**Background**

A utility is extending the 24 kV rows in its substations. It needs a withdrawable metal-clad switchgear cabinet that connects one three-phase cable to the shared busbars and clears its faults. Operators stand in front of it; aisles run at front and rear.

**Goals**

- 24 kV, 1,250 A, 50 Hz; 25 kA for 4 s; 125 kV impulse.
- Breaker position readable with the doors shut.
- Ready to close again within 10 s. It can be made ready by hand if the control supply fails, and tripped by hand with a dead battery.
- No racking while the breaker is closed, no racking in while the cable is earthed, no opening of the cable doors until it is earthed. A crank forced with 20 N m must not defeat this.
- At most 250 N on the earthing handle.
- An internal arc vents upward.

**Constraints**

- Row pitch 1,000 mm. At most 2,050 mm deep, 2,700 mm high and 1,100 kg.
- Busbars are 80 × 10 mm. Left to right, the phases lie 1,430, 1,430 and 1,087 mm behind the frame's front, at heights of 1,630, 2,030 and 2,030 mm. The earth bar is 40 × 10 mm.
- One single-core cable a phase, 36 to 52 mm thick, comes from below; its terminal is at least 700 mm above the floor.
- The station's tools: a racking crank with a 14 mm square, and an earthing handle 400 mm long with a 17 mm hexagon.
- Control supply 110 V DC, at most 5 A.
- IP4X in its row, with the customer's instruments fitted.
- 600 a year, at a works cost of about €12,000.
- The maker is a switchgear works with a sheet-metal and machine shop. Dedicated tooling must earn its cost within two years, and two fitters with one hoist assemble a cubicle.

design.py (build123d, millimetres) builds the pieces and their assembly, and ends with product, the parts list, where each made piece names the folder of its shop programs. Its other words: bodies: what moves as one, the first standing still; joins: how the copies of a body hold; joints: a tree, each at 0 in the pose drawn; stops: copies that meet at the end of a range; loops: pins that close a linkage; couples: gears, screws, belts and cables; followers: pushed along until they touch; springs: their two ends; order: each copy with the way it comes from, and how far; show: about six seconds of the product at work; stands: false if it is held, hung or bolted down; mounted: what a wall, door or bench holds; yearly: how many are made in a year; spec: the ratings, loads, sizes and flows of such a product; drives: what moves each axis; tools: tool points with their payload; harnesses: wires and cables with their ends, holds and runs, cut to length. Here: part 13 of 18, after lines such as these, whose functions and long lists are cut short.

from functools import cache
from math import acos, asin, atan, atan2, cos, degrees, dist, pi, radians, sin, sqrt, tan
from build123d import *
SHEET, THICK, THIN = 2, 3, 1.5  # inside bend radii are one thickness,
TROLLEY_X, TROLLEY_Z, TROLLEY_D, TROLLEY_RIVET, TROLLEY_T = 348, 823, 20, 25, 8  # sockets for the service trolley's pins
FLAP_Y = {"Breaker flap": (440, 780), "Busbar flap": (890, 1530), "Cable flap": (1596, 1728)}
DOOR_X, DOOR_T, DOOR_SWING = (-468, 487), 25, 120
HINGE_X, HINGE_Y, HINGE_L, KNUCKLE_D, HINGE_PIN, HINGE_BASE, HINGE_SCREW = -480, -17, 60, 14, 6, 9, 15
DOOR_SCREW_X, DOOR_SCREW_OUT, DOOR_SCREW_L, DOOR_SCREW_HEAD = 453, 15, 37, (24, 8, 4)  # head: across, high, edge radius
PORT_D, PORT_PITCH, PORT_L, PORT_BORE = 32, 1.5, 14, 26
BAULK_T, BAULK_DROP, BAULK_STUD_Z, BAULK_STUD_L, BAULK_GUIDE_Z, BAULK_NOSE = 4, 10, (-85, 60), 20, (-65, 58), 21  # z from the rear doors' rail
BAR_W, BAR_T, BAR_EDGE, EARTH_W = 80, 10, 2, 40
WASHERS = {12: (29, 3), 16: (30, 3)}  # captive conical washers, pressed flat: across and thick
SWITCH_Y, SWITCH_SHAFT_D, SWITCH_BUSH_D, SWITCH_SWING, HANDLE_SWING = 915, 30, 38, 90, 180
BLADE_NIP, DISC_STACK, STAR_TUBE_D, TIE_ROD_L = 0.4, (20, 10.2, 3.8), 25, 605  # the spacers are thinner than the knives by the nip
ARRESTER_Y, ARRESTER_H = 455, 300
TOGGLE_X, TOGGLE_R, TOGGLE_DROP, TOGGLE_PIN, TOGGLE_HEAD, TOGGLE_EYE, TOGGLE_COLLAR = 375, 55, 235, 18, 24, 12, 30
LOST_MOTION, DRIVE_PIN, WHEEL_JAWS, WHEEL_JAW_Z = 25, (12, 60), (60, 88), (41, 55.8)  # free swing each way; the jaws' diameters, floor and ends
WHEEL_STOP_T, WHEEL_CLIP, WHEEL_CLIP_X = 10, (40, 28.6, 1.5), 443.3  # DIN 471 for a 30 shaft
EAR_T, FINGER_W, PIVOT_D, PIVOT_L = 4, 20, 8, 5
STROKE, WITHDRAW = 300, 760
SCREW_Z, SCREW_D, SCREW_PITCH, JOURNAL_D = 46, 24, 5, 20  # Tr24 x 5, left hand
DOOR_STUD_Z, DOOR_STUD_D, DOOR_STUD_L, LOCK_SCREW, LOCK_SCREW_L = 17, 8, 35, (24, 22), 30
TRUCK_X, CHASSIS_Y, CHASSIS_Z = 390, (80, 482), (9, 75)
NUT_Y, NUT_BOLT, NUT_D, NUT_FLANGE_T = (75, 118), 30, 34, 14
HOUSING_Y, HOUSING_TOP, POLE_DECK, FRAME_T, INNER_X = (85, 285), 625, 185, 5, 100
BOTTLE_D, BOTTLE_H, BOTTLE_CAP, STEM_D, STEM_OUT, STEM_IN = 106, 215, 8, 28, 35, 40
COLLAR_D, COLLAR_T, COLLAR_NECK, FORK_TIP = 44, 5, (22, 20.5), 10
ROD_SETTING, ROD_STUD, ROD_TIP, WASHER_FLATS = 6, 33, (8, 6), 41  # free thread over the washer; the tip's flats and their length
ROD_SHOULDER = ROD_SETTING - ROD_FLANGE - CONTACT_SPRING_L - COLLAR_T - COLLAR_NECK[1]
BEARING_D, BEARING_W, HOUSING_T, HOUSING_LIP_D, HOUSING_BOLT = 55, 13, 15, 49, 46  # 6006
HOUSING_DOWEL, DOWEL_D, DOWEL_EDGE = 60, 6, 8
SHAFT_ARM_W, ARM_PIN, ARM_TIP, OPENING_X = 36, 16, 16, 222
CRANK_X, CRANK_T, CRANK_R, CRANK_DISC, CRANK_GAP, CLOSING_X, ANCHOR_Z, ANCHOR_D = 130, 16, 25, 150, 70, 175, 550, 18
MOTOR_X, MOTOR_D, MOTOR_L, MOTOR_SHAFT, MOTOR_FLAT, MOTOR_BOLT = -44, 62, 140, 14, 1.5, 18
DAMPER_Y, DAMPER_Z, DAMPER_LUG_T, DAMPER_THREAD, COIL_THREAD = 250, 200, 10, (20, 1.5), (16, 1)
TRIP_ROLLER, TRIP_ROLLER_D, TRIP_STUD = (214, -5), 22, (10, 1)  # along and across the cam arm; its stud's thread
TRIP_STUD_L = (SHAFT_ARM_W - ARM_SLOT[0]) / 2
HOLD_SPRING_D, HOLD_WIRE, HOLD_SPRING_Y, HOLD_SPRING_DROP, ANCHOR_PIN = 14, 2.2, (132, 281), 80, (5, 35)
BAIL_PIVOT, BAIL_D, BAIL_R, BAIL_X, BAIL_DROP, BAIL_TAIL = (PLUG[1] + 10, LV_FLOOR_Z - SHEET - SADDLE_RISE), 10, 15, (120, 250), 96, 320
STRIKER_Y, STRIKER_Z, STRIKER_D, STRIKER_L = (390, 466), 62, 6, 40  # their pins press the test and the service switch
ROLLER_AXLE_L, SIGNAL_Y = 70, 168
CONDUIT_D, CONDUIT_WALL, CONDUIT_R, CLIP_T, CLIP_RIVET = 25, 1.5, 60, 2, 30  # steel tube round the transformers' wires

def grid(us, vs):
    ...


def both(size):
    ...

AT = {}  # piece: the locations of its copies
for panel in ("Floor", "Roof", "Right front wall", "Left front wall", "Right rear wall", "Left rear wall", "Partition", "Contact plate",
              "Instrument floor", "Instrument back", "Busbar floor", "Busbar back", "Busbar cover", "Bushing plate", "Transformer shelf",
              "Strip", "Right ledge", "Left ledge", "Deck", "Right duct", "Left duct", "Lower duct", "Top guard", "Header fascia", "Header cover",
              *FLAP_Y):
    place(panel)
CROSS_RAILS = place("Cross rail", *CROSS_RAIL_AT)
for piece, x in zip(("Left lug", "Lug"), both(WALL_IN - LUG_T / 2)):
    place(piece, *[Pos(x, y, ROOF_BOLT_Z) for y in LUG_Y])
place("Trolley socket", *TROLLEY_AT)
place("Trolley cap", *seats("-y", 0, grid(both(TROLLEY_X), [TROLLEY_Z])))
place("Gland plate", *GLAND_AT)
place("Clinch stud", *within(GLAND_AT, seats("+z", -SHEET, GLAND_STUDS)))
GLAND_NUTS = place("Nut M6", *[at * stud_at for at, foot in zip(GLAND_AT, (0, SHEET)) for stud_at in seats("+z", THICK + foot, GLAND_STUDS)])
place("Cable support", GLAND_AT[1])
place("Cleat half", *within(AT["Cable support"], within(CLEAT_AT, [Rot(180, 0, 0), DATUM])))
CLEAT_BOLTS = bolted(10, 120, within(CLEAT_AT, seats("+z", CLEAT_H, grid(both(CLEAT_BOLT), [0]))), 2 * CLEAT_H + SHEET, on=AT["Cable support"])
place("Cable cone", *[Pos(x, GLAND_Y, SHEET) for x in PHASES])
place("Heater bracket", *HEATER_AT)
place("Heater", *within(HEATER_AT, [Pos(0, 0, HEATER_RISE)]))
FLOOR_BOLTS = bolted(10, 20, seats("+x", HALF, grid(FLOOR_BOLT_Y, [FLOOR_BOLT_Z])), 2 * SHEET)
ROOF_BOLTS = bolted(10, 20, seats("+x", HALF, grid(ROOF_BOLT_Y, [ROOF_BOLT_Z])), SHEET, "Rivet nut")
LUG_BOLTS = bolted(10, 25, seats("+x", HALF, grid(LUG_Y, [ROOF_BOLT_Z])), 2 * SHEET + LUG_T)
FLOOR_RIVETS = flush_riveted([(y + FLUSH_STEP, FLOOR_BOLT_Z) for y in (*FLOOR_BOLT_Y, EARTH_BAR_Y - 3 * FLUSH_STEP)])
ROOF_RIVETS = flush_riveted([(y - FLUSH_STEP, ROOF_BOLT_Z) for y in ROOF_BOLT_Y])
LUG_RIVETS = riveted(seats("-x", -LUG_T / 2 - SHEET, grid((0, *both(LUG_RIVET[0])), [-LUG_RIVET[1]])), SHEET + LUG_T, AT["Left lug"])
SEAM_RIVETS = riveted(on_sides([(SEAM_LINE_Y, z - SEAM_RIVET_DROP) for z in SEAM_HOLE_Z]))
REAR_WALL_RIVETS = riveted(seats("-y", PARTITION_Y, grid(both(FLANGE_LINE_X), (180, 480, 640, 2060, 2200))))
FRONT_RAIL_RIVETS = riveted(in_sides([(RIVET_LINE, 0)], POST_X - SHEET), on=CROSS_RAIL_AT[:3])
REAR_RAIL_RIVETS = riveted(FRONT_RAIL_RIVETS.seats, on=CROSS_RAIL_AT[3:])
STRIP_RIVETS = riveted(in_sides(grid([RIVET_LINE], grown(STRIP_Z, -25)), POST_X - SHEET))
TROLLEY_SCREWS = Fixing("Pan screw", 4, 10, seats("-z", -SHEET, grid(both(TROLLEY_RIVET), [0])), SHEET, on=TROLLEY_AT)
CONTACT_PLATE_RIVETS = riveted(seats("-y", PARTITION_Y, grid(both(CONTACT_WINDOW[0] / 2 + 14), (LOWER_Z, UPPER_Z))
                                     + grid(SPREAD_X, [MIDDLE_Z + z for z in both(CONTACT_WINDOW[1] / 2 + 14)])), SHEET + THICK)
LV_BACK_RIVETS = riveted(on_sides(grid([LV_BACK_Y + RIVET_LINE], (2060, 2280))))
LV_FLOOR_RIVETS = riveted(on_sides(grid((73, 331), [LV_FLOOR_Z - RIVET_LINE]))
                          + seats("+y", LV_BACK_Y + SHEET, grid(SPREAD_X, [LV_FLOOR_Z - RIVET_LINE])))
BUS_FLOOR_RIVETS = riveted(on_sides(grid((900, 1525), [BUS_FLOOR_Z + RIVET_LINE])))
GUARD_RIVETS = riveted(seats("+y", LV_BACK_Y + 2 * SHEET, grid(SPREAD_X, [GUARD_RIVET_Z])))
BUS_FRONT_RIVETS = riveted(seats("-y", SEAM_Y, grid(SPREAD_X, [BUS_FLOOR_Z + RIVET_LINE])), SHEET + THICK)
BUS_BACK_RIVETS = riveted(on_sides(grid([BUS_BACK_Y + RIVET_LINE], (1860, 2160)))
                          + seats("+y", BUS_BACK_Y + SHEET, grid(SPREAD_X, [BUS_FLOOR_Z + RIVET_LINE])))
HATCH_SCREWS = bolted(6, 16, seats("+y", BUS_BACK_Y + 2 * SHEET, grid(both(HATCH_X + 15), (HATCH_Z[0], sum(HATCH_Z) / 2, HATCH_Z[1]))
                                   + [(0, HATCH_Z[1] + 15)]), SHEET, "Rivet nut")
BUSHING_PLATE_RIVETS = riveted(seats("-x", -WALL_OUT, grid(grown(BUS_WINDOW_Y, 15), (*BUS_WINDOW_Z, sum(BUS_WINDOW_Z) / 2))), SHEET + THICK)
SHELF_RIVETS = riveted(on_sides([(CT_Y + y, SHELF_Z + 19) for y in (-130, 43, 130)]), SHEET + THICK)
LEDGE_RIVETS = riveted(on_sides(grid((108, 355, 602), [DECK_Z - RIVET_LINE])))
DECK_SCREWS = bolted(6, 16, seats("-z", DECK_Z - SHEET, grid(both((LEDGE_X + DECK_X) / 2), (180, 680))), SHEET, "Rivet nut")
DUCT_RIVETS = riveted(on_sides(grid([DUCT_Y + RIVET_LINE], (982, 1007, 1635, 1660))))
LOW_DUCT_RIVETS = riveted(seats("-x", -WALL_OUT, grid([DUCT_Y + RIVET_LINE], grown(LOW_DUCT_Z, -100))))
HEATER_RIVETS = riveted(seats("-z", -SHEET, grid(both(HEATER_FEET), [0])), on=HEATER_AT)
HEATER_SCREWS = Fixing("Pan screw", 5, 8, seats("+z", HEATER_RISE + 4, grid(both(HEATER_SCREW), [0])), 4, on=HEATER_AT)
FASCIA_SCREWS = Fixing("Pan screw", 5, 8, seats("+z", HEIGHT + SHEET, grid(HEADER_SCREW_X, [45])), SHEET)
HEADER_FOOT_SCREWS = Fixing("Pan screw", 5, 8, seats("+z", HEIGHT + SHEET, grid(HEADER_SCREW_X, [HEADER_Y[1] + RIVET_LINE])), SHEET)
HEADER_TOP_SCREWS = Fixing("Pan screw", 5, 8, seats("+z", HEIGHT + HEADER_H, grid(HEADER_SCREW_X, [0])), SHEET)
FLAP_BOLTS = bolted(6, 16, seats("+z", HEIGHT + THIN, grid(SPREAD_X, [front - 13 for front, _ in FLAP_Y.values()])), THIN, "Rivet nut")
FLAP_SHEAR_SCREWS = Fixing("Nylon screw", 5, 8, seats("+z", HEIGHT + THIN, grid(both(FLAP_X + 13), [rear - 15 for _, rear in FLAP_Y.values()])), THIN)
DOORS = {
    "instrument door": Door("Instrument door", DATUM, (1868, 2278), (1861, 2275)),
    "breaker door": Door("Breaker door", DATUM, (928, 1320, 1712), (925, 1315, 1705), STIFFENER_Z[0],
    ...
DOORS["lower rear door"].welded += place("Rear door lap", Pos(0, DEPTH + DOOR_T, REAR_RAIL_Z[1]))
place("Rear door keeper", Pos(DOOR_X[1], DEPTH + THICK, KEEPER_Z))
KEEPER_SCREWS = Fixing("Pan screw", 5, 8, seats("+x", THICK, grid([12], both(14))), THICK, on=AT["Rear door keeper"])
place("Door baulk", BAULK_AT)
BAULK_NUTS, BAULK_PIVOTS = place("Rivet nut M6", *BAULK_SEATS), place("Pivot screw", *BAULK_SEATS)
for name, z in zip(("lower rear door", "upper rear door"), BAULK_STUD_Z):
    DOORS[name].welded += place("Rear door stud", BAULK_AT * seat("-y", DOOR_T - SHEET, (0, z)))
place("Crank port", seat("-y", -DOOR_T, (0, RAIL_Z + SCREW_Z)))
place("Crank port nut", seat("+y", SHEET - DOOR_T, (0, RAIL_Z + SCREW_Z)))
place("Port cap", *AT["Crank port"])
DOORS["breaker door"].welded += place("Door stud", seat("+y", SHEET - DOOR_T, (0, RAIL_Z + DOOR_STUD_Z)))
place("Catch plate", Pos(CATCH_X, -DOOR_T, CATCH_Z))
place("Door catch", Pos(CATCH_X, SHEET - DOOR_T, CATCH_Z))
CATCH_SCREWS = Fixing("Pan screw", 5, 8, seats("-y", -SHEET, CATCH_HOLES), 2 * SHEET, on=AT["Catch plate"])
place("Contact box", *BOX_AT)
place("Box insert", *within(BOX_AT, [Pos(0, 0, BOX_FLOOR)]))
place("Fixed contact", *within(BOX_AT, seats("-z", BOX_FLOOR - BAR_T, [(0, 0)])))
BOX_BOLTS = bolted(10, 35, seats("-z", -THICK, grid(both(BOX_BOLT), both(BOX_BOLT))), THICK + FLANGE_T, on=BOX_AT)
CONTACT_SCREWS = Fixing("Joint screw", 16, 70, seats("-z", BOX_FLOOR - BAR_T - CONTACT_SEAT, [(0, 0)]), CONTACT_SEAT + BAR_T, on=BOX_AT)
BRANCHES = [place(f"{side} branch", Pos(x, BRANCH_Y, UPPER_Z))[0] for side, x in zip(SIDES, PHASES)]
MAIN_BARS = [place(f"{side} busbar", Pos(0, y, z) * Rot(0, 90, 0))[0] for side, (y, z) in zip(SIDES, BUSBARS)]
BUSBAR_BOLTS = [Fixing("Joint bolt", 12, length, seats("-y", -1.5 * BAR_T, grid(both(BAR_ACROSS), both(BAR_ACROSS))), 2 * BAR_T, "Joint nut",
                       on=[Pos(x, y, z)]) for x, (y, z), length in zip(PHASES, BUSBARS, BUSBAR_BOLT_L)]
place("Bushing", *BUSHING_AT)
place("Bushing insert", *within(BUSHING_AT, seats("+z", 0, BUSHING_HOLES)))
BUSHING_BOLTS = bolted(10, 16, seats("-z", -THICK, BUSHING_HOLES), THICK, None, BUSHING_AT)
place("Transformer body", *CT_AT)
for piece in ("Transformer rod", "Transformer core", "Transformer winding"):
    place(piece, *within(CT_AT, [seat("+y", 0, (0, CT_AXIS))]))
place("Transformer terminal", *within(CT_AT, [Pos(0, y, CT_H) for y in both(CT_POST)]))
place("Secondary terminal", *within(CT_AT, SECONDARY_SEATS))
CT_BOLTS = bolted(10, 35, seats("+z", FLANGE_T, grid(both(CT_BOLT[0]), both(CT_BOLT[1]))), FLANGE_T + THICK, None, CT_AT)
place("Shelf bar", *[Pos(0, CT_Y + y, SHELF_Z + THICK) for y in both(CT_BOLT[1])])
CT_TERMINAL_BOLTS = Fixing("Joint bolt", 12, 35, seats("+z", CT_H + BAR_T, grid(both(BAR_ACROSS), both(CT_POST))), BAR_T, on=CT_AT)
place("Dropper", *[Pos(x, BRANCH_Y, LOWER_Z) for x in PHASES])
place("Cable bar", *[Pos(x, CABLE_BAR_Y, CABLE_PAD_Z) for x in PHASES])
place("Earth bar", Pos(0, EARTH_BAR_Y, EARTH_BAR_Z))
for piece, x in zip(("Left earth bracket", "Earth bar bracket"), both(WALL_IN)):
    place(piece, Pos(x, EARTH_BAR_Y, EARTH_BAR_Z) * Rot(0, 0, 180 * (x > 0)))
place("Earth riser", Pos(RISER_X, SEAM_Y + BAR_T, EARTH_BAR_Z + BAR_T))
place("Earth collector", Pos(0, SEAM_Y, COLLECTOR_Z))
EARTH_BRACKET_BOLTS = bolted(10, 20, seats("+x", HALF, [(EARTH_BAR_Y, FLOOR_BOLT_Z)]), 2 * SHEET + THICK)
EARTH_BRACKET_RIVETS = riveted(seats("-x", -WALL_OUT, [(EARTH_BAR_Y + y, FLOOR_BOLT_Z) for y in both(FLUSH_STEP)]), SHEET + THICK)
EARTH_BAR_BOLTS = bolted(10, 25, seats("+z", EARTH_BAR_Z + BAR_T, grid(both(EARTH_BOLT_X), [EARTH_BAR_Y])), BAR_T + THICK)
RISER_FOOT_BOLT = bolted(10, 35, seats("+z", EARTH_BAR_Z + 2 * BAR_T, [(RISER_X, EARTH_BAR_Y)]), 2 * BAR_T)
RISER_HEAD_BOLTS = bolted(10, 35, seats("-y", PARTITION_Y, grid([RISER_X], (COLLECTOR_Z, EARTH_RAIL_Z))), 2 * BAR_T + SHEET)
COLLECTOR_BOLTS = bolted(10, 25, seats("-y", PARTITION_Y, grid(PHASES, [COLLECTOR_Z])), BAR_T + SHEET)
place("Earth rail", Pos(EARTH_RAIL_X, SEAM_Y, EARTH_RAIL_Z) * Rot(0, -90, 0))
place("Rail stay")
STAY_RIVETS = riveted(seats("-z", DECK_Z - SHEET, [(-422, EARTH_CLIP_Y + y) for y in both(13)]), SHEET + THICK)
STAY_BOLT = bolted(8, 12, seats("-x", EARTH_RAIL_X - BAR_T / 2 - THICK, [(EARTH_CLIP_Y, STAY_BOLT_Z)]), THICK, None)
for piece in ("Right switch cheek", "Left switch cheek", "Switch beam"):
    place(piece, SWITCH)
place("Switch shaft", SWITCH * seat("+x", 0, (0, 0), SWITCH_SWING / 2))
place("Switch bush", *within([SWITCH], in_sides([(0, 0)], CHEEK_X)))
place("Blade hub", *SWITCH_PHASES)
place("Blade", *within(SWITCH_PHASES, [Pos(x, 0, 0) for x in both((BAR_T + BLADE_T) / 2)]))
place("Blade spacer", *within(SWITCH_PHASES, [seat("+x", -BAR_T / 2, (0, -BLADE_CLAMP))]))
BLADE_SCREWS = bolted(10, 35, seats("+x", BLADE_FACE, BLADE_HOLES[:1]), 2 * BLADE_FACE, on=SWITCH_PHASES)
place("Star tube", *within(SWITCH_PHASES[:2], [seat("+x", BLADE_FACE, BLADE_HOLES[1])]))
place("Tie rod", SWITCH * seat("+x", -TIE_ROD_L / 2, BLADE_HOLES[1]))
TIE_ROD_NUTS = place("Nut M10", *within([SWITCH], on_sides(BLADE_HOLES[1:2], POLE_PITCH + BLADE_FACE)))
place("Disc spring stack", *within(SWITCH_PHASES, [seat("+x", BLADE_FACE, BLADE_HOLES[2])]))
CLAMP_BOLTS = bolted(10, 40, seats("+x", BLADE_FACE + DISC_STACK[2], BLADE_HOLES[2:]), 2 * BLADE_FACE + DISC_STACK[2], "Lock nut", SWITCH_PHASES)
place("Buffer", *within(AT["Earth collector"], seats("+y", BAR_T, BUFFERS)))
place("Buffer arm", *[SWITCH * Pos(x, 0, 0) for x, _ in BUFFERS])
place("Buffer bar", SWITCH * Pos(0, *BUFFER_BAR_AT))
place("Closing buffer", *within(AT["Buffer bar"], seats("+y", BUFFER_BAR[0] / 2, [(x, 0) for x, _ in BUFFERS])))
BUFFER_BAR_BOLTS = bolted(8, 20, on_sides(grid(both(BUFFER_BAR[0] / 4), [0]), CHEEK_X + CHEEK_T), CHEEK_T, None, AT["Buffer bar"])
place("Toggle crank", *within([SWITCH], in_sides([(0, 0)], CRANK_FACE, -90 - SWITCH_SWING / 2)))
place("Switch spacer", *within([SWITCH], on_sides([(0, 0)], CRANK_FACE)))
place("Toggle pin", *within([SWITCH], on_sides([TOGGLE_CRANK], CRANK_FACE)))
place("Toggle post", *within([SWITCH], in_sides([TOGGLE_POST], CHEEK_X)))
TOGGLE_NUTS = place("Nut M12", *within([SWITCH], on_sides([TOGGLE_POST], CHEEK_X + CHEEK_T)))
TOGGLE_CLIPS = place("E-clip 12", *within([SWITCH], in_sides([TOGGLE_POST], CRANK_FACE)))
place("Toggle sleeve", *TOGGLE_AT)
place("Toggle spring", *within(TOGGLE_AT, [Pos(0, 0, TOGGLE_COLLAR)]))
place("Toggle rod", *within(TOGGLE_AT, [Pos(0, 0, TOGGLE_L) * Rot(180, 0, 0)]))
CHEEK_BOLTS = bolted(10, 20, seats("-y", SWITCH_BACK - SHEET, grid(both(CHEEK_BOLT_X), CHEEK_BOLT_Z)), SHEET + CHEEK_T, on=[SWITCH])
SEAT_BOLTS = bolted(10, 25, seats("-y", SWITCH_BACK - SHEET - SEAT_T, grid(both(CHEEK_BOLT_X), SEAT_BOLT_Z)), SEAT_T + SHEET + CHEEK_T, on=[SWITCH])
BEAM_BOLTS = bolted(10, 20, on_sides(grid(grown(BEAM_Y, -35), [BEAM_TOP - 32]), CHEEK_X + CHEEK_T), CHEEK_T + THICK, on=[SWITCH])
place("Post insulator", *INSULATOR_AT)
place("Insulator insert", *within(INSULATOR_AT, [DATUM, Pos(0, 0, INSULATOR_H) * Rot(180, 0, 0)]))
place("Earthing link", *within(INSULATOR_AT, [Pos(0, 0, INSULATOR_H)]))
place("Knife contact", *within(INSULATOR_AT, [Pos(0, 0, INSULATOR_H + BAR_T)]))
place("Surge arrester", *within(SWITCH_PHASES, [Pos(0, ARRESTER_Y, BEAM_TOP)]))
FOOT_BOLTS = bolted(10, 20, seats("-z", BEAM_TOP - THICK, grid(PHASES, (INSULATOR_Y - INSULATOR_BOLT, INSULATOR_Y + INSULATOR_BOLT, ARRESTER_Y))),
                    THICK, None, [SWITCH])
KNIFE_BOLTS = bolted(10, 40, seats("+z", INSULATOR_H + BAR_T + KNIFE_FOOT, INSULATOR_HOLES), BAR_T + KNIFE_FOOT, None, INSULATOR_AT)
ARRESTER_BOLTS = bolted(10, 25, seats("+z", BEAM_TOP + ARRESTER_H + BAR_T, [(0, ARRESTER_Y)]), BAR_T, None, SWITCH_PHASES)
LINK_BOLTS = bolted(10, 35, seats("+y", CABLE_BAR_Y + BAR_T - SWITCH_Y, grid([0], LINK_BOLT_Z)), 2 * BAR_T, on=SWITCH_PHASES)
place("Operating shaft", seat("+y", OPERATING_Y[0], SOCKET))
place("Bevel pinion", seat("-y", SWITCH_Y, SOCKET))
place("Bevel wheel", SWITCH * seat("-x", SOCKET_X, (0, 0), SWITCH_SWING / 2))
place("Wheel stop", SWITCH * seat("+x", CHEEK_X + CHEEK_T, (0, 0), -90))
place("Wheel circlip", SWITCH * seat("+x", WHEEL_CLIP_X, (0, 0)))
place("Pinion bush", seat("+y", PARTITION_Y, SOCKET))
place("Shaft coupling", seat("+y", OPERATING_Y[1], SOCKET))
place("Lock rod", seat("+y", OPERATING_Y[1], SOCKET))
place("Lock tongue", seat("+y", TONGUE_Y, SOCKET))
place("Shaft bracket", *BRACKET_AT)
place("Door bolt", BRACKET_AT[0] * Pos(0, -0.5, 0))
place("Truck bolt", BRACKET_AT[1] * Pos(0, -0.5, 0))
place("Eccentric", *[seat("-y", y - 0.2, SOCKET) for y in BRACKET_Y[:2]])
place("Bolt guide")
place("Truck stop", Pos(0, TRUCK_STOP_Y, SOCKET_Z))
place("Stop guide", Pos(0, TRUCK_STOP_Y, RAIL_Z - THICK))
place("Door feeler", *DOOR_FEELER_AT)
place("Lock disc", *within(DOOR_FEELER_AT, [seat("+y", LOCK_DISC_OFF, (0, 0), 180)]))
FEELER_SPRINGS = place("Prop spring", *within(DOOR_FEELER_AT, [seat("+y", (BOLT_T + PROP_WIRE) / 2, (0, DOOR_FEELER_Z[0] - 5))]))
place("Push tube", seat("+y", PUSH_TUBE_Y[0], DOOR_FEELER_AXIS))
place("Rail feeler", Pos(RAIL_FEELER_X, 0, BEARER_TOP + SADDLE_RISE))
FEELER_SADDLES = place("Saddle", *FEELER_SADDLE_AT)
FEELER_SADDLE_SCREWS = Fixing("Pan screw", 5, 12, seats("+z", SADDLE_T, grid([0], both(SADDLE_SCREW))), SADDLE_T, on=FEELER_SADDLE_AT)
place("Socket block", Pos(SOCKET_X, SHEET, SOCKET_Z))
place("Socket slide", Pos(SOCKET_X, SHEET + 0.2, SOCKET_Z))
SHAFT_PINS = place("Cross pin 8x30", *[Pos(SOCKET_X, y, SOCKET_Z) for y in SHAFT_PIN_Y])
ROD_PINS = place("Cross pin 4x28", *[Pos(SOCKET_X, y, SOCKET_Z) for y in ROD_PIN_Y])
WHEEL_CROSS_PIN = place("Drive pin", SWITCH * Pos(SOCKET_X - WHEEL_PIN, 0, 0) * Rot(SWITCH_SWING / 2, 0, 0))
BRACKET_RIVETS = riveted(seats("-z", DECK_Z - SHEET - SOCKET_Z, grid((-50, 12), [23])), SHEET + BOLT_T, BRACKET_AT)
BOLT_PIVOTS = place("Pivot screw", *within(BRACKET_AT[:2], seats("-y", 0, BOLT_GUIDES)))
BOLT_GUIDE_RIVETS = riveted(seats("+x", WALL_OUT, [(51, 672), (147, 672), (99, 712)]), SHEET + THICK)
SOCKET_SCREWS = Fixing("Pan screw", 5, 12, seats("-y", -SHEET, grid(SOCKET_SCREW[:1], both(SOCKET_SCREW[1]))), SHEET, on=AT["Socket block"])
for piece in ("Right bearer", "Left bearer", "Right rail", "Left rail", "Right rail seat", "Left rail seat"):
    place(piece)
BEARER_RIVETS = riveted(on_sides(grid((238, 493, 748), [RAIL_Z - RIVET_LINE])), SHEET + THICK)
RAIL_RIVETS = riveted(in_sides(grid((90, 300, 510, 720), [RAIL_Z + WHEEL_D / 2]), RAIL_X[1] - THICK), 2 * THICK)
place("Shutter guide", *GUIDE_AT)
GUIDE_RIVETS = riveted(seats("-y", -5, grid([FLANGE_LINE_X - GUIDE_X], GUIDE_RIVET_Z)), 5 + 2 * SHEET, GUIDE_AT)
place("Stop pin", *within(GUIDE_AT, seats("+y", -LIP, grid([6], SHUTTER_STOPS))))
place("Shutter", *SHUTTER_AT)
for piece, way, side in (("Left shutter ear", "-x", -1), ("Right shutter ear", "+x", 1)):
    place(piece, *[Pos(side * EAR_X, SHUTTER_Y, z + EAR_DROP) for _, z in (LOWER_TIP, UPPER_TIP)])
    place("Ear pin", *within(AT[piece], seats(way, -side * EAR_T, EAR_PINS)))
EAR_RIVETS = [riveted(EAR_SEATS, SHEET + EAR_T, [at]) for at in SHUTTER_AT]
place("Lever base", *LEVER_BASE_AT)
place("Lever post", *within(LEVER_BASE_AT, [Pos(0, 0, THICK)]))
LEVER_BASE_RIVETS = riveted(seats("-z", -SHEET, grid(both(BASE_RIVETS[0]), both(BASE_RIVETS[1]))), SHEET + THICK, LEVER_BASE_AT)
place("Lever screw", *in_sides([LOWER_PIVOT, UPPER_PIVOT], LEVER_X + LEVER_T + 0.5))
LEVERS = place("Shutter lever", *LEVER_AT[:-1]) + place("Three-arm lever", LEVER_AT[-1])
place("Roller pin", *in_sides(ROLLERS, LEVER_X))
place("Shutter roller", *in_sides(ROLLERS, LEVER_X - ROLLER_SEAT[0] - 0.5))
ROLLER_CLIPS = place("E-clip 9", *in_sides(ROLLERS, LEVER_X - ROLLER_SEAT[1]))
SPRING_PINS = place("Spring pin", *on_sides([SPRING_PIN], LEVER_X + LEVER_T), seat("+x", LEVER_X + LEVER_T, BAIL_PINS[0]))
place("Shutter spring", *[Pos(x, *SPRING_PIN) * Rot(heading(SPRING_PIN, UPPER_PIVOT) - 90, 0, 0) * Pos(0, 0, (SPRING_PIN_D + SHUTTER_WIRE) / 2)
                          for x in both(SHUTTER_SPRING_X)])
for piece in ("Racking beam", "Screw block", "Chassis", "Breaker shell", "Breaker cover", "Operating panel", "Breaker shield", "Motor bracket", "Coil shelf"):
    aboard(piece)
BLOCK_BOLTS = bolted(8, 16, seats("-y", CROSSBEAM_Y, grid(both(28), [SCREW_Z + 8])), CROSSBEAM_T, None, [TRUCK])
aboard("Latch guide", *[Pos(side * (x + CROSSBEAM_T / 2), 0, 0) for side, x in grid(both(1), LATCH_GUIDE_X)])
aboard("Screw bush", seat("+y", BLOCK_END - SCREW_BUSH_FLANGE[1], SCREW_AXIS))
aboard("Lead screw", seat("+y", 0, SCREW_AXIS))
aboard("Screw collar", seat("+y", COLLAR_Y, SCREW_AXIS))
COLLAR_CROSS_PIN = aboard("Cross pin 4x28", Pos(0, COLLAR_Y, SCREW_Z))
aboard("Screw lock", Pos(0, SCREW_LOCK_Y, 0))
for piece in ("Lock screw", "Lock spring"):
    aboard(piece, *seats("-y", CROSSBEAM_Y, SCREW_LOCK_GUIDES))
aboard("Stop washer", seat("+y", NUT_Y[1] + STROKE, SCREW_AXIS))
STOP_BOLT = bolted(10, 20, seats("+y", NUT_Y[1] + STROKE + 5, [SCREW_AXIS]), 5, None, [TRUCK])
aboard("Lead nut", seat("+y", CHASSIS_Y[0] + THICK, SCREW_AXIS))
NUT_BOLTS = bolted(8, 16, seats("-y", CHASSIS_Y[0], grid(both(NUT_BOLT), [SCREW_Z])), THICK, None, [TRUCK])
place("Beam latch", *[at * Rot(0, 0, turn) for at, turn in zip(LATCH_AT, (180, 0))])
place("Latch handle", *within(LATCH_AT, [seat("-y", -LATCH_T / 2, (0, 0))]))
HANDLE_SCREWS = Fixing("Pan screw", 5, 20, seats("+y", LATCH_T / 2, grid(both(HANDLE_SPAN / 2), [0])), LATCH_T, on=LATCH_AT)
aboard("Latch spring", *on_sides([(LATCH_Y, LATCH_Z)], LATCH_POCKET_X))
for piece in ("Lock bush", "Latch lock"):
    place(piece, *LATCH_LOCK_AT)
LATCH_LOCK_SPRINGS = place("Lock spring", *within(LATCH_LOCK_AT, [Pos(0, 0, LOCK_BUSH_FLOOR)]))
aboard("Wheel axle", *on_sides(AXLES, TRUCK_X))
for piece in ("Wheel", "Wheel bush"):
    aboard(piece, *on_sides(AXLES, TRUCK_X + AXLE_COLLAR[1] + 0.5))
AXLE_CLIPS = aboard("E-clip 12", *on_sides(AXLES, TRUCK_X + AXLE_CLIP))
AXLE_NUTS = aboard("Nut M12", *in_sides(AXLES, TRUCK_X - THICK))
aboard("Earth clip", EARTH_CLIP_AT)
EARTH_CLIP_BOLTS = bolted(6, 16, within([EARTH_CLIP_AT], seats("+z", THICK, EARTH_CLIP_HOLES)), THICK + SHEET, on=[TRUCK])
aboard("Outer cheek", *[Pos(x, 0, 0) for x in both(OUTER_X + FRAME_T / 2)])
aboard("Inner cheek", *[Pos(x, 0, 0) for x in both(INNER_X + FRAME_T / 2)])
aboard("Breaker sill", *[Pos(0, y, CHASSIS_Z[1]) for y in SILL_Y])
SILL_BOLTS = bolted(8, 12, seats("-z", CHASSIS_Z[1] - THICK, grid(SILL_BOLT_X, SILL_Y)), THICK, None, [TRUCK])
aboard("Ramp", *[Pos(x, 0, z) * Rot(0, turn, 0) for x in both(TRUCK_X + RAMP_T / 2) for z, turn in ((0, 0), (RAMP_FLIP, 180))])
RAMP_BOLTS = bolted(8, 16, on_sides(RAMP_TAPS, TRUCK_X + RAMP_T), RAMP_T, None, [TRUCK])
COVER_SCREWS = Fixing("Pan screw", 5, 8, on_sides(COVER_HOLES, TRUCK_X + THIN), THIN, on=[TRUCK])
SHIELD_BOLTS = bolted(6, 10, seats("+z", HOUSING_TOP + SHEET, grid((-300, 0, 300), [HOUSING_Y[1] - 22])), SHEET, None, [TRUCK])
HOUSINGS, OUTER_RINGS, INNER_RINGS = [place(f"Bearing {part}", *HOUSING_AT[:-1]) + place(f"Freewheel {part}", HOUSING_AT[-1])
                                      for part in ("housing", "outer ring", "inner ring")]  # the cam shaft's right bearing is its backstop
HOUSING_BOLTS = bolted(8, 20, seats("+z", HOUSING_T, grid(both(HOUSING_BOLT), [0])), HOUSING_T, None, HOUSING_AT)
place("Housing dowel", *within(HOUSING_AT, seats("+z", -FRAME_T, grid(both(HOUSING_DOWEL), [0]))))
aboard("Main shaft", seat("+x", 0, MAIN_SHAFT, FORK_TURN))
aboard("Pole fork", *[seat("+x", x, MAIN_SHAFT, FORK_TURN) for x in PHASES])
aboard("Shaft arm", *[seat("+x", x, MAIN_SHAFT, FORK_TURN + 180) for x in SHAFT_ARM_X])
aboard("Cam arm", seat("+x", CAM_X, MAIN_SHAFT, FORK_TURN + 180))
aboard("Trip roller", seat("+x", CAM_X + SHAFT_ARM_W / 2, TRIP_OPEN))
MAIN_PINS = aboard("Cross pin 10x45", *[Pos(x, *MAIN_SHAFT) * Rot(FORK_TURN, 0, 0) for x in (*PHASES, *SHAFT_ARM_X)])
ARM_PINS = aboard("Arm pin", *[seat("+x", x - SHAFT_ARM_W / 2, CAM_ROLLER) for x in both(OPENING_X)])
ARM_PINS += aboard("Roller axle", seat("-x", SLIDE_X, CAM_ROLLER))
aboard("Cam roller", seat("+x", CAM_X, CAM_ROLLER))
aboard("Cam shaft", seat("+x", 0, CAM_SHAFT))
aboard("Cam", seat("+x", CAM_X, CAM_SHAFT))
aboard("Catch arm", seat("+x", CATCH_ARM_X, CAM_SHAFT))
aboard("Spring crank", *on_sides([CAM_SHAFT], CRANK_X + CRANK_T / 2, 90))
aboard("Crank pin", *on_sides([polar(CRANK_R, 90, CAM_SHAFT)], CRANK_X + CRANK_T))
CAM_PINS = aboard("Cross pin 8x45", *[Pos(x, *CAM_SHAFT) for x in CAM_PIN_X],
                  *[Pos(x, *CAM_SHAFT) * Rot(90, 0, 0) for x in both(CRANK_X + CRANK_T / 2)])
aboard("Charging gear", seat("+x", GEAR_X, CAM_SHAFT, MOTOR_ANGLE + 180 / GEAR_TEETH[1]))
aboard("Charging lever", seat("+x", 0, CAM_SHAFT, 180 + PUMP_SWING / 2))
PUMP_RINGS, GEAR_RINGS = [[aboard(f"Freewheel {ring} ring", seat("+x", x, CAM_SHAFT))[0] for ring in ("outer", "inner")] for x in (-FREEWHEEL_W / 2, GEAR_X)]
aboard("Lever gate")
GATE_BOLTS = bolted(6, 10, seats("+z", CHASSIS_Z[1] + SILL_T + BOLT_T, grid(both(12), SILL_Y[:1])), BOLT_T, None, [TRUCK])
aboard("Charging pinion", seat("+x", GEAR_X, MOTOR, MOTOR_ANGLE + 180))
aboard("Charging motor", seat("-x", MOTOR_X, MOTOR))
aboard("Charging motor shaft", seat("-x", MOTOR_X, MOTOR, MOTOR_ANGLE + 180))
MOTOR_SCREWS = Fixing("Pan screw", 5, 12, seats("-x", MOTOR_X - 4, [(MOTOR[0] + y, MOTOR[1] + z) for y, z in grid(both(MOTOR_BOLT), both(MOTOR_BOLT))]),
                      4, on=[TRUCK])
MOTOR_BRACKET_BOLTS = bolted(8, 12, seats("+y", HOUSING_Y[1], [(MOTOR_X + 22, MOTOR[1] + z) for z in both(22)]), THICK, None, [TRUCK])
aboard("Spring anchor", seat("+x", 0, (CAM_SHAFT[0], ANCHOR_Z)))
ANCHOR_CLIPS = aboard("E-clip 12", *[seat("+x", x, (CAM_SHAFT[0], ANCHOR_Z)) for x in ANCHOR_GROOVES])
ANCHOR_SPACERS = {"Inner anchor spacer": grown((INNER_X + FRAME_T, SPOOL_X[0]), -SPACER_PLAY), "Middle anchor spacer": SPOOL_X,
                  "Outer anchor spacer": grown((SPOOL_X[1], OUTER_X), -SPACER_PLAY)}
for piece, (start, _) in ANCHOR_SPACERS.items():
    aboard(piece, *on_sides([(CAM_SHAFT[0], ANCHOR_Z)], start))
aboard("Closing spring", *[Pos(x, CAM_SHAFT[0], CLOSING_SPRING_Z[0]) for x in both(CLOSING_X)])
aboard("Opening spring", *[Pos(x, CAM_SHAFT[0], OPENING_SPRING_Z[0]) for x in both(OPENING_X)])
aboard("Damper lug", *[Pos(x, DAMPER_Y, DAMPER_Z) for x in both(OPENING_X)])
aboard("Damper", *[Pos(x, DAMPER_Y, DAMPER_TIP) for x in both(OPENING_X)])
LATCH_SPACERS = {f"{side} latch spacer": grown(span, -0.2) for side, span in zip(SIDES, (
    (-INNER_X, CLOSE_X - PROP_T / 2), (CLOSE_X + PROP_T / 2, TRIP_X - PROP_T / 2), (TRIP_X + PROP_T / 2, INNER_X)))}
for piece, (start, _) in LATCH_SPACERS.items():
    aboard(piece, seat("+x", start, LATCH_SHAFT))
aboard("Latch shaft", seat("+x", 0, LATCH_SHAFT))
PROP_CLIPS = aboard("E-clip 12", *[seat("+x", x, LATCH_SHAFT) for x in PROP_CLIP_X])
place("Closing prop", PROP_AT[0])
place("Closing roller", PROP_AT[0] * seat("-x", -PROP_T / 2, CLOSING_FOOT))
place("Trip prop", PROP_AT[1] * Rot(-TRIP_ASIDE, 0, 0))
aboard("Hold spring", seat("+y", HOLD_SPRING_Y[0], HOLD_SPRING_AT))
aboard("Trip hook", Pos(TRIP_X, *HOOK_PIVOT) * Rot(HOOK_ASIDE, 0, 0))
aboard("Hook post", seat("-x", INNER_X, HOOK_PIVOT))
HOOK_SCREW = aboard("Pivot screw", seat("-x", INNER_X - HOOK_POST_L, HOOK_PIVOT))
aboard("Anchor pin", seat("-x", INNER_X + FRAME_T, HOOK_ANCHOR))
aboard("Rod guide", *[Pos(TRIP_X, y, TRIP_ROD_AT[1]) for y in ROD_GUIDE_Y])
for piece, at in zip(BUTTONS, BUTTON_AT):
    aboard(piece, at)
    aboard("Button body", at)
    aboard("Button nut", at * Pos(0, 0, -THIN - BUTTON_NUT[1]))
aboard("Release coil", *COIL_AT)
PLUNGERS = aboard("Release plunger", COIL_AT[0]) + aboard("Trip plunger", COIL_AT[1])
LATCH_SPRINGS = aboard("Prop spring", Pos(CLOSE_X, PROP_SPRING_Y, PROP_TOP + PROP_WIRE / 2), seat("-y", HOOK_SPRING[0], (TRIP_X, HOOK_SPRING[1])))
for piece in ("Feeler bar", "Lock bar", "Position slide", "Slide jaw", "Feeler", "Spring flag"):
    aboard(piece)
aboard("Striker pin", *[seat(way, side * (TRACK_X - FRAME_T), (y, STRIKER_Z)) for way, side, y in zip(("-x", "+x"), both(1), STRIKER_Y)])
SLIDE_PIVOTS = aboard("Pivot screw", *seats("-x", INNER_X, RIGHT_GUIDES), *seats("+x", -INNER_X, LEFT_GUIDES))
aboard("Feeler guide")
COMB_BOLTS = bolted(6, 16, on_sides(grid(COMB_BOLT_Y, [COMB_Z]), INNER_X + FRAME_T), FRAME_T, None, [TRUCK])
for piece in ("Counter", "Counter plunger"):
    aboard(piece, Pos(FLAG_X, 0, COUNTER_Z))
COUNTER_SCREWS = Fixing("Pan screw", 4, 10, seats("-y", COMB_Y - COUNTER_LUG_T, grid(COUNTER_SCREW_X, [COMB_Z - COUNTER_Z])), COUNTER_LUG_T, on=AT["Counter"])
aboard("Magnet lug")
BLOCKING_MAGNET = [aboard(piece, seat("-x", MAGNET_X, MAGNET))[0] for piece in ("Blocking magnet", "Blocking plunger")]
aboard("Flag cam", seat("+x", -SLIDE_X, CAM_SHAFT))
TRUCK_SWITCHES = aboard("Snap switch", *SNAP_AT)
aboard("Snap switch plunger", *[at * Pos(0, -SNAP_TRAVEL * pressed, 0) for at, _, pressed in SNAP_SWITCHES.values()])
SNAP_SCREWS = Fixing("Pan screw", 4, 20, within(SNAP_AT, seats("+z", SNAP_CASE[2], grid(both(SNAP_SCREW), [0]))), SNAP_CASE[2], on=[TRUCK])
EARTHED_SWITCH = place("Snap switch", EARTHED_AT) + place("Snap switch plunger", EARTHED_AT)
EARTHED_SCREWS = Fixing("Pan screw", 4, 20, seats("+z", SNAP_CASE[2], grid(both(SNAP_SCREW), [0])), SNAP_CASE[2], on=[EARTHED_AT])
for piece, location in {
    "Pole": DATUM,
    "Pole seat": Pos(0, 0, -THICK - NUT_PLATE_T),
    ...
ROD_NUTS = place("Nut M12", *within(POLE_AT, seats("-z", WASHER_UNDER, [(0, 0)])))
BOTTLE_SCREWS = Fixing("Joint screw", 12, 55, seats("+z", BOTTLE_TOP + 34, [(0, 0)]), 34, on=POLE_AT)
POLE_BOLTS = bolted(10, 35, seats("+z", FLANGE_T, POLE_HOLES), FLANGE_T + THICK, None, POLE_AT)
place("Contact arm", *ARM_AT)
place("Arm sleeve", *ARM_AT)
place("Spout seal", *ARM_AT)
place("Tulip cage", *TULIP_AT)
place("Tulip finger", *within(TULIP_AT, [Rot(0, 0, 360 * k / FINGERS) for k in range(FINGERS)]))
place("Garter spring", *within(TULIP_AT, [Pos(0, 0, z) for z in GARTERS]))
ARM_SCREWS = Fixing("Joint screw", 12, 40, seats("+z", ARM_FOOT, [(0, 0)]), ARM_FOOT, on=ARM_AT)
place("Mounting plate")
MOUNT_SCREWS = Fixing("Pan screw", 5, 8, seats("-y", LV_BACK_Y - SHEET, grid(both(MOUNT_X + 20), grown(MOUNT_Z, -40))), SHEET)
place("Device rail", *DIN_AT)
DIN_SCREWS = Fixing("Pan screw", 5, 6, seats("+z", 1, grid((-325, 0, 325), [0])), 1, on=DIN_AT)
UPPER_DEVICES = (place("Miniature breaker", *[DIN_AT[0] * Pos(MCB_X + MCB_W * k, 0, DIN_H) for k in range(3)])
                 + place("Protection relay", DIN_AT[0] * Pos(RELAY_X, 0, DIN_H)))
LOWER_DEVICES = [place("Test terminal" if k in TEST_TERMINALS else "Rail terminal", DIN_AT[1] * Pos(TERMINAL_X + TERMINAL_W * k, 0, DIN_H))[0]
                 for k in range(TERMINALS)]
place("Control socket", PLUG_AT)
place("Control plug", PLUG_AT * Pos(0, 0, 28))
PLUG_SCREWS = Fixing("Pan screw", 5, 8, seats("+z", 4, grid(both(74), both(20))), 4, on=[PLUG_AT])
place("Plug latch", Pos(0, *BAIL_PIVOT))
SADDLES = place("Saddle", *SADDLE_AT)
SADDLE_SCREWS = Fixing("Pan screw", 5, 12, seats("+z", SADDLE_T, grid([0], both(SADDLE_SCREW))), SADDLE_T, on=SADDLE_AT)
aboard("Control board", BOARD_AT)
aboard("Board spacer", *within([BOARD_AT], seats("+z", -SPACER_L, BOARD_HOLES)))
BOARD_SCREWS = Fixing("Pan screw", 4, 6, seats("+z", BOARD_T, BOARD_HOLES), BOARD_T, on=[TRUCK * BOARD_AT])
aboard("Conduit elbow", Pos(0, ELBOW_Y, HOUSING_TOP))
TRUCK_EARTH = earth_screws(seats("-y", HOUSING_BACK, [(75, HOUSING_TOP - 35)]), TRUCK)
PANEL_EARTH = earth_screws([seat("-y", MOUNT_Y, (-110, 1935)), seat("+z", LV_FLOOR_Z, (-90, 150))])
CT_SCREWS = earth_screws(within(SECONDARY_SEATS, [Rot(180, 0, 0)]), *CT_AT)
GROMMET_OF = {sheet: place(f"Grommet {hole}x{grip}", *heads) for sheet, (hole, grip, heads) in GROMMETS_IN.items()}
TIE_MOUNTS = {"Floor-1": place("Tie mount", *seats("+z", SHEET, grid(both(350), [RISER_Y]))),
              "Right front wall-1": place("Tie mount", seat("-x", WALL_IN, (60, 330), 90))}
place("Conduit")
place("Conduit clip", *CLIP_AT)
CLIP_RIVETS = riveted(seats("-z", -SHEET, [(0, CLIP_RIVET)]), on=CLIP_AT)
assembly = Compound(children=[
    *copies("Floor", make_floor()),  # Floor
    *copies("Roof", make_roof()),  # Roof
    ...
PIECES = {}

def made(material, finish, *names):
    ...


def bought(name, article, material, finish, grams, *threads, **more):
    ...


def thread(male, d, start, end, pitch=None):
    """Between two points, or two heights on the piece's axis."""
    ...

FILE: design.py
def sized(kind):
    """The standard parts of one kind that are placed, each with the numbers in its name."""
    return [(name, *map(int, name[len(kind):].split("x"))) for name in AT if name.startswith(kind) and name[len(kind)].isdigit()]


ZINC, GREY, RESIN, BLACK = "zinc steel", "#e9e9e4 paint", "#8a3324 plastic", "blackened steel"
made("galvanised steel DX51D", "#dfe3ec zinc steel", "Floor", "Roof", "Right front wall", "Left front wall", "Right rear wall", "Left rear wall",
     "Partition", "Instrument floor", "Instrument back", "Busbar floor", "Busbar back", "Busbar cover", "Transformer shelf", "Cross rail",
     "Right ledge", "Left ledge", "Deck", "Right duct", "Left duct", "Lower duct", "Header cover", *FLAP_Y, "Heater bracket", "Window frame",
     "Mimic frame", "Door catch", "Earth bar bracket", "Left earth bracket", "Switch beam", "Bolt guide", "Right bearer", "Left bearer", "Left rail",
     "Shutter", "Chassis", "Breaker shield", "Mounting plate", "Cable support", "Rail stay", "Top guard")
made("steel DC01", GREY, "Instrument door", "Breaker door", "Cable door", "Lower rear door", "Upper rear door", "Door stiffener", "Rear door lap",
     "Rear door keeper", "Strip", "Catch plate", "Breaker cover", "Operating panel")
made("mild steel S235", GREY, "Window surround", "Mimic surround")
made("steel DC01", "#1a3180 paint", "Header fascia")
made("stainless steel 304", "stainless steel", "Contact plate", "Bushing plate", "Socket slide", "Tulip cage", "Latch handle", "Crank port")
made("aluminium 5052-H32", "aluminium", "Gland plate")
made("aluminium 6063-T6", "aluminium", "Shutter guide")
made("mild steel S235", ZINC, "Lug", "Left lug", "Trolley socket", "Right switch cheek", "Left switch cheek", "Blade hub", "Toggle crank", "Switch spacer",
     "Shaft bracket", "Door bolt", "Truck bolt", "Socket block", "Lock tongue", "Right shutter ear", "Left shutter ear", "Lever base",
     "Lever post", "Shutter lever", "Ramp", "Breaker shell", "Outer cheek", "Inner cheek", "Breaker sill", "Damper lug",
     "Coil shelf", "Motor bracket", "Bearing housing", "Feeler bar", "Feeler", "Spring flag", "Shelf bar", "Pole seat",
     "Screw lock", "Lever gate", "Freewheel housing", "Three-arm lever", "Plug latch", "Lock bush", "Hook post", "Rod guide",
     *LATCH_SPACERS, "Right rail", "Rail feeler", "Conduit", "Slide jaw", "Door baulk", "Buffer arm", "Wheel stop", "Right rail seat", "Left rail seat",
     "Latch guide", "Feeler guide", "Magnet lug", "Screw block", *ANCHOR_SPACERS)
made("structural steel S355", ZINC, "Closing prop", "Switch shaft", "Roller pin", "Spring pin", "Charging lever", "Truck stop", "Stop guide", "Door feeler",
     "Racking beam", "Beam latch", "Lock bar", "Position slide", "Buffer bar")
made("bolt steel 23MnB4", ZINC, "Door screw")
made("free-cutting steel 11SMnPb30", ZINC, "Shaft coupling", "Eccentric", "Screw collar", "Stop washer", "Flag cam", "Latch lock")
made("zinc", "chrome", "Hinge base", "Hinge wing")
made("steel C45", ZINC, "Lock disc", "Toggle post", "Toggle sleeve", "Toggle rod", "Wheel", "Wheel axle",
     "Spring anchor", "Rod foot", "Rod washer", "Spring collar")
made("alloy steel 42CrMo4", ZINC, "Operating shaft")
made("steel C45", BLACK, "Lead screw", "Pole fork", "Spring crank", "Charging gear", "Charging pinion", "Latch shaft")
made("alloy steel 42CrMo4", BLACK, "Main shaft", "Cam shaft", "Crank pin", "Shaft arm", "Cam", "Cam roller", "Catch arm", "Trip prop",
     "Cam arm", "Trip hook", "Toggle pin", "Bevel pinion", "Bevel wheel")
made("phosphor bronze", "bronze", "Lead nut")
made("brass C360", "brass", "Box insert", "Bushing insert", "Insulator insert", "Blade spacer", "Secondary terminal")
made("copper ETP", "copper", "Left branch", "Middle branch", "Right branch", "Left busbar", "Middle busbar", "Right busbar", "Dropper", "Cable bar",
     "Earth bar", "Earth riser", "Earth collector", "Earthing link", "Transformer rod", "Transformer terminal")
made("copper ETP", "silver", "Fixed contact", "Blade", "Knife contact", "Upper terminal", "Lower terminal", "Contact stem", "Contact arm", "Tulip finger",
     "Earth rail", "Star tube")
made("copper CuCr1Zr", "silver", "Earth clip")
made("cast epoxy", RESIN, "Contact box", "Bushing", "Transformer body", "Post insulator", "Pole", "Arm sleeve", "Drive rod")
made("grain-oriented electrical steel", "steel", "Transformer core")
made("copper winding", "copper", "Transformer winding")
made("pultruded GRP", "#b8b060 plastic", "Lock rod", "Push tube", "Stem sleeve")
made("acetal (POM)", "white plastic", "Shutter roller")
made("FR4", "green plastic", "Control board")
made("spring steel", BLACK, "Toggle spring", "Shutter spring", "Latch spring", "Closing spring", "Opening spring", "Prop spring", "Lock spring",
     "Hold spring")
for name, threads in {
    "Door screw": [thread(True, 8, 2 - DOOR_T, -DOOR_SCREW_L)],
    "Crank port": [thread(True, PORT_D, -SHEET, -PORT_L, PORT_PITCH)],
    "Toggle pin": [thread(True, 12, 0, -BAR_T)],
    "Toggle crank": [thread(False, 12, (TOGGLE_R, 0, 0), (TOGGLE_R, 0, BAR_T))],
    "Toggle post": [thread(True, 12, 0, -20)],
    "Wheel axle": [thread(True, 12, 0, -18)],
    "Lead screw": [thread(True, SCREW_D, NUT_Y[0], NUT_Y[1] + STROKE, SCREW_PITCH)],
    "Lead nut": [thread(False, SCREW_D, *[y - CHASSIS_Y[0] - THICK for y in NUT_Y], SCREW_PITCH)],
    "Crank pin": [thread(True, 12, 0, -15)],
    "Spring crank": [thread(False, 12, *[(CRANK_R, 0, z) for z in both(CRANK_T / 2)])],
    "Contact stem": [thread(True, 12, 0, 20)],
    "Rod foot": [thread(True, 12, ROD_SHOULDER, ROD_SHOULDER - ROD_STUD)],
    "Rod washer": [thread(False, 12, 0, COLLAR_T)],
}.items():
    PIECES[name]["threads"] = threads

for name, d, length in sized("Bolt M"):
    bought(name, f"hex flange bolt M{d} x {length}, class 8.8, zinc plated, DIN 6921", "steel, class 8.8", ZINC,
           round(0.0062 * d * d * (length + 2.5 * d), 1), thread(True, d, 0, -length))
for name, d in sized("Nut M"):
    bought(name, f"serrated flange nut M{d}, class 8, zinc plated, DIN 6923", "steel, class 8", ZINC, round(0.013 * d ** 3, 1), thread(False, d, 0, d))
for kind, head in (("Joint bolt M", "hex bolt"), ("Joint screw M", "socket head screw")):
    for name, d, length in sized(kind):
        bought(name, f"{head} M{d} x {length}, class 8.8, zinc plated, with captive conical spring washer, DIN 6900-5", "steel, class 8.8", ZINC,
               round(0.0062 * d * d * (length + 3.2 * d), 1), thread(True, d, 0, WASHERS[d][1] - length))
bought("Joint nut M12", "hex nut M12, class 8, zinc plated, with captive conical spring washer", "steel, class 8", ZINC, 35, thread(False, 12, 0, 15))
bought("Lock nut M10", "all-metal prevailing torque flange nut M10, class 8, DIN 6927", "steel, class 8", ZINC, 13, thread(False, 10, 0, 10))
bought("Disc spring stack", "four disc springs DIN 2093 B 20 x 10.2 x 0.8 in series, 5.4 free", "spring steel", BLACK, 6)
bought("Tie rod", f"stud bolt M10 x {TIE_ROD_L}, A2-70, DIN 976", "stainless steel 304", "stainless steel", 305, thread(True, 10, 0, TIE_ROD_L))
bought("Buffer", "polyurethane buffer 40 x 62 with stud M10, 400 N/mm", "rubber PU", "black rubber", 105, thread(True, 10, 0, 1 - BAR_T))
bought("Closing buffer", "polyurethane buffer 40 x 25 with stud M10, 90 Shore A, 1400 N/mm", "rubber PU", "black rubber", 60, thread(True, 10, 0, -15))
bought("Drive pin", f"hardened centre-grooved pin {DRIVE_PIN[0]} x {DRIVE_PIN[1]}, ISO 8742", "bearing steel", "steel", 53)
bought("Wheel circlip", f"circlip {SWITCH_SHAFT_D} x {WHEEL_CLIP[2]}, DIN 471", "spring steel", BLACK, 4, flexible=True)
bought("Pinion bush", "solid bronze flanged bush 20 x 26 x 14", "phosphor bronze", "bronze", 36)
bought("Conduit clip", f"one-hole steel clip for a {CONDUIT_D} conduit", "mild steel", ZINC, 25)
for name, d in sized("Rivet nut M"):
    bought(name, f"flush blind rivet nut M{d}, steel, for 2 sheet", "mild steel", ZINC, round(0.09 * d * d, 1), thread(False, d, 0, -d - 5), set=True)
for name, _ in sized("Blind rivet grip "):
    bought(name, "structural steel blind rivet 6.4, dome head, grip 2 to 9.5", "mild steel", ZINC, 5.1, set=True)
bought("Flush rivet", "structural steel blind rivet 6.4, small countersunk head, grip 3 to 12", "mild steel", ZINC, 4.6, set=True)
PIECES.update({name: {"bought": f"DIN6799 {groove}"} for name, groove in sized("E-clip ")})
for name, d, length in sized("Cross pin "):
    bought(name, f"grooved pin {d} x {length}, ISO 8740", "steel", "steel", round(0.0062 * d * d * length, 1))
PIECES.update({name: {"bought": f"ISO7045 M{d}x{length}"} for name, d, length in sized("Pan screw M")})
for name, article in (("Clinch stud", "STUD M6x16"), ("Hinge pin", f"ISO2338 {HINGE_PIN}x{HINGE_L}"), ("Stop pin", "ISO2338 6x16"), ("Ear pin", "ISO2338 8x12"),
                      ("Arm pin", f"ISO2338 {ARM_PIN}x{SHAFT_ARM_W}"), ("Roller axle", f"ISO2338 {ARM_PIN}x{ROLLER_AXLE_L}"),
                      ("Striker pin", f"ISO2338 {STRIKER_D}x{STRIKER_L}"), ("Housing dowel", f"ISO2338 {DOWEL_D}x{FRAME_T + HOUSING_T}"),
                      ("Bearing outer ring", "BEARING 6006"), ("Bearing inner ring", "BEARING 6006")):
    PIECES[name] = {"bought": article}
bought("Anchor pin", f"grooved pin with neck {ANCHOR_PIN[0]} x {ANCHOR_PIN[1]}, DIN 1469 C", "steel", "steel", 5)
bought("Nylon screw M5x8", "nylon pan head screw M5 x 8", "PA6", "white plastic", 0.4, thread(True, 5, 0, -8))
bought("Pivot screw", "slotted shoulder screw M6, shoulder 8 x 5, DIN 923", "steel", ZINC, 6, thread(True, 6, 0, -4))
bought("Lever screw", "slotted shoulder screw M10, shoulder 13 x 6, DIN 923", "steel", ZINC, 25, thread(True, 10, 0, -12))
bought("Lock screw", f"shoulder screw {PIVOT_D} x {LOCK_SCREW_L}, M6, ISO 7379, 12.9", "steel", BLACK, 19, thread(True, 6, 0, -11))
bought("Door stud", f"unthreaded weld stud {DOOR_STUD_D} x {DOOR_STUD_L}, ISO 13918", "mild steel", GREY, 14)
bought("Rear door stud", f"unthreaded weld stud {DOOR_STUD_D} x {BAULK_STUD_L} with a large flange of 12", "mild steel", GREY, 8)
bought("Saddle", f"two-hole saddle clamp for a {BAIL_D} tube", "PA6", "white plastic", 6)
bought("Cleat half", "half of a single-core cable cleat, 36 to 52", "PA6-GF30 V0", "black plastic", 150)
bought("Crank port nut", "panel nut M32 x 1.5", "brass", "nickel", 13, thread(False, PORT_D, 0, 5, 1.5))
bought("Port cap", f"push-in cap for a {PORT_BORE} bore", "rubber EPDM", "black rubber", 5.5)
bought("Trolley cap", f"push-in cap for a {TROLLEY_D} hole", "rubber EPDM", "black rubber", 2.4)
for door, grams in (("Instrument", 120), ("Breaker", 150), ("Cable", 135), ("Lower rear", 170), ("Upper rear", 170)):
    bought(f"{door} door gasket", "self-adhesive EPDM foam strip 12 x 32, cut to length", "foam", "black rubber", grams)
bought("Window pane", "laminated safety glass 310 x 200 x 6", "glass", "clear", 930)
bought("Mimic pane", "laminated safety glass 160 x 222 x 6", "glass", "clear", 530)
bought("Cable cone", "conical cable grommet for a 70 hole", "rubber EPDM", "black rubber", 60)
bought("Heater", "finned anti-condensation heater 230 V 100 W with thermostat, thermal fuse and spring terminals", "aluminium", "aluminium", 280)
bought("Surge arrester", "metal-oxide surge arrester 24 kV 10 kA, silicone housed", "silicone", "#7a7f85 plastic", 2200,
       thread(False, 10, 0, 20), thread(False, 10, ARRESTER_H, ARRESTER_H - 20))
bought("Switch bush", "sintered bronze flanged bush 30 x 38 x 10", "sintered bronze", "bronze", 43)
bought("Screw bush", "sintered bronze flanged bush 20 x 24 x 25, flange 28 x 2", "sintered bronze", "bronze", 25)
bought("Wheel bush", "sintered bronze bush 16 x 20 x 25", "sintered bronze", "bronze", 19)
GEAR_MOTOR = "planetary gear motor 110 V DC 70 W, 20 N m, 20 rpm"
bought("Charging motor", GEAR_MOTOR, "steel", "black paint", 1900,
       *[thread(False, 5, (x, y, 0), (x, y, -10)) for x, y in grid(both(MOTOR_BOLT), both(MOTOR_BOLT))])
bought("Charging motor shaft", GEAR_MOTOR, "steel", "steel", 55)
for ring, grams in (("outer", 130), ("inner", 70)):
    bought(f"Freewheel {ring} ring", "sprag freewheel ball bearing CSK30, 30 x 62 x 16, 138 N m", "bearing steel", "steel", grams)
bought("Damper", "industrial shock absorber M20 x 1.5, stroke 13", "steel", BLACK, 150, thread(True, DAMPER_THREAD[0], 10, 95, DAMPER_THREAD[1]))
bought("Closing roller", "stud cam follower KR 16, M6", "bearing steel", "steel", 19, thread(True, 6, 0, -10))
bought("Trip roller", "full complement cam follower 22 x 12, short stud M10 x 1 with locking patch, 10 kN static", "bearing steel", "steel", 38,
       thread(True, TRIP_STUD[0], 0, -TRIP_STUD_L, TRIP_STUD[1]))
SOLENOID = "push solenoid 110 V DC 220 W short duty, stroke 12, 60 N"
bought("Release coil", SOLENOID, "steel", ZINC, 380, thread(True, COIL_THREAD[0], 0, -10, COIL_THREAD[1]))
bought("Release plunger", SOLENOID, "steel", "steel", 25)
bought("Trip plunger", SOLENOID, "steel", "steel", 14)
BLOCKING_SOLENOID = "locking solenoid 110 V DC 5 W continuous duty, spring locked, stroke 7, 6 N"
bought("Blocking magnet", BLOCKING_SOLENOID, "steel", ZINC, 140, thread(True, COIL_THREAD[0], 0, -FRAME_T - 1, COIL_THREAD[1]))
bought("Blocking plunger", BLOCKING_SOLENOID, "steel", "steel", 9)
SNAP_SWITCH = "snap-action limit switch with plunger, 1 NO + 1 NC, magnetic blow-out, 110 V DC 2.5 A"
bought("Snap switch", SNAP_SWITCH, "PC V0", "dark grey plastic", 25)
bought("Snap switch plunger", SNAP_SWITCH, "PA6", "black plastic", 0.6)
INTERRUPTER = "vacuum interrupter 24 kV 1250 A 25 kA"
bought("Interrupter bottle", INTERRUPTER, "ceramic and stainless", "white", 4378, thread(False, 12, 0, 25))
bought("Interrupter stem", INTERRUPTER, "copper", "copper", 386, thread(False, 12, BOTTLE_H + STEM_OUT, BOTTLE_H + STEM_OUT - 25))
bought("Contact band", "louvred contact band for a 28 rod, 1250 A, silver plated", "beryllium copper", "silver", 15)
bought("Contact spring", "die spring heavy duty, hole 32, rod 16, 76 long, 172 N/mm", "spring steel", "blue", 150.6)
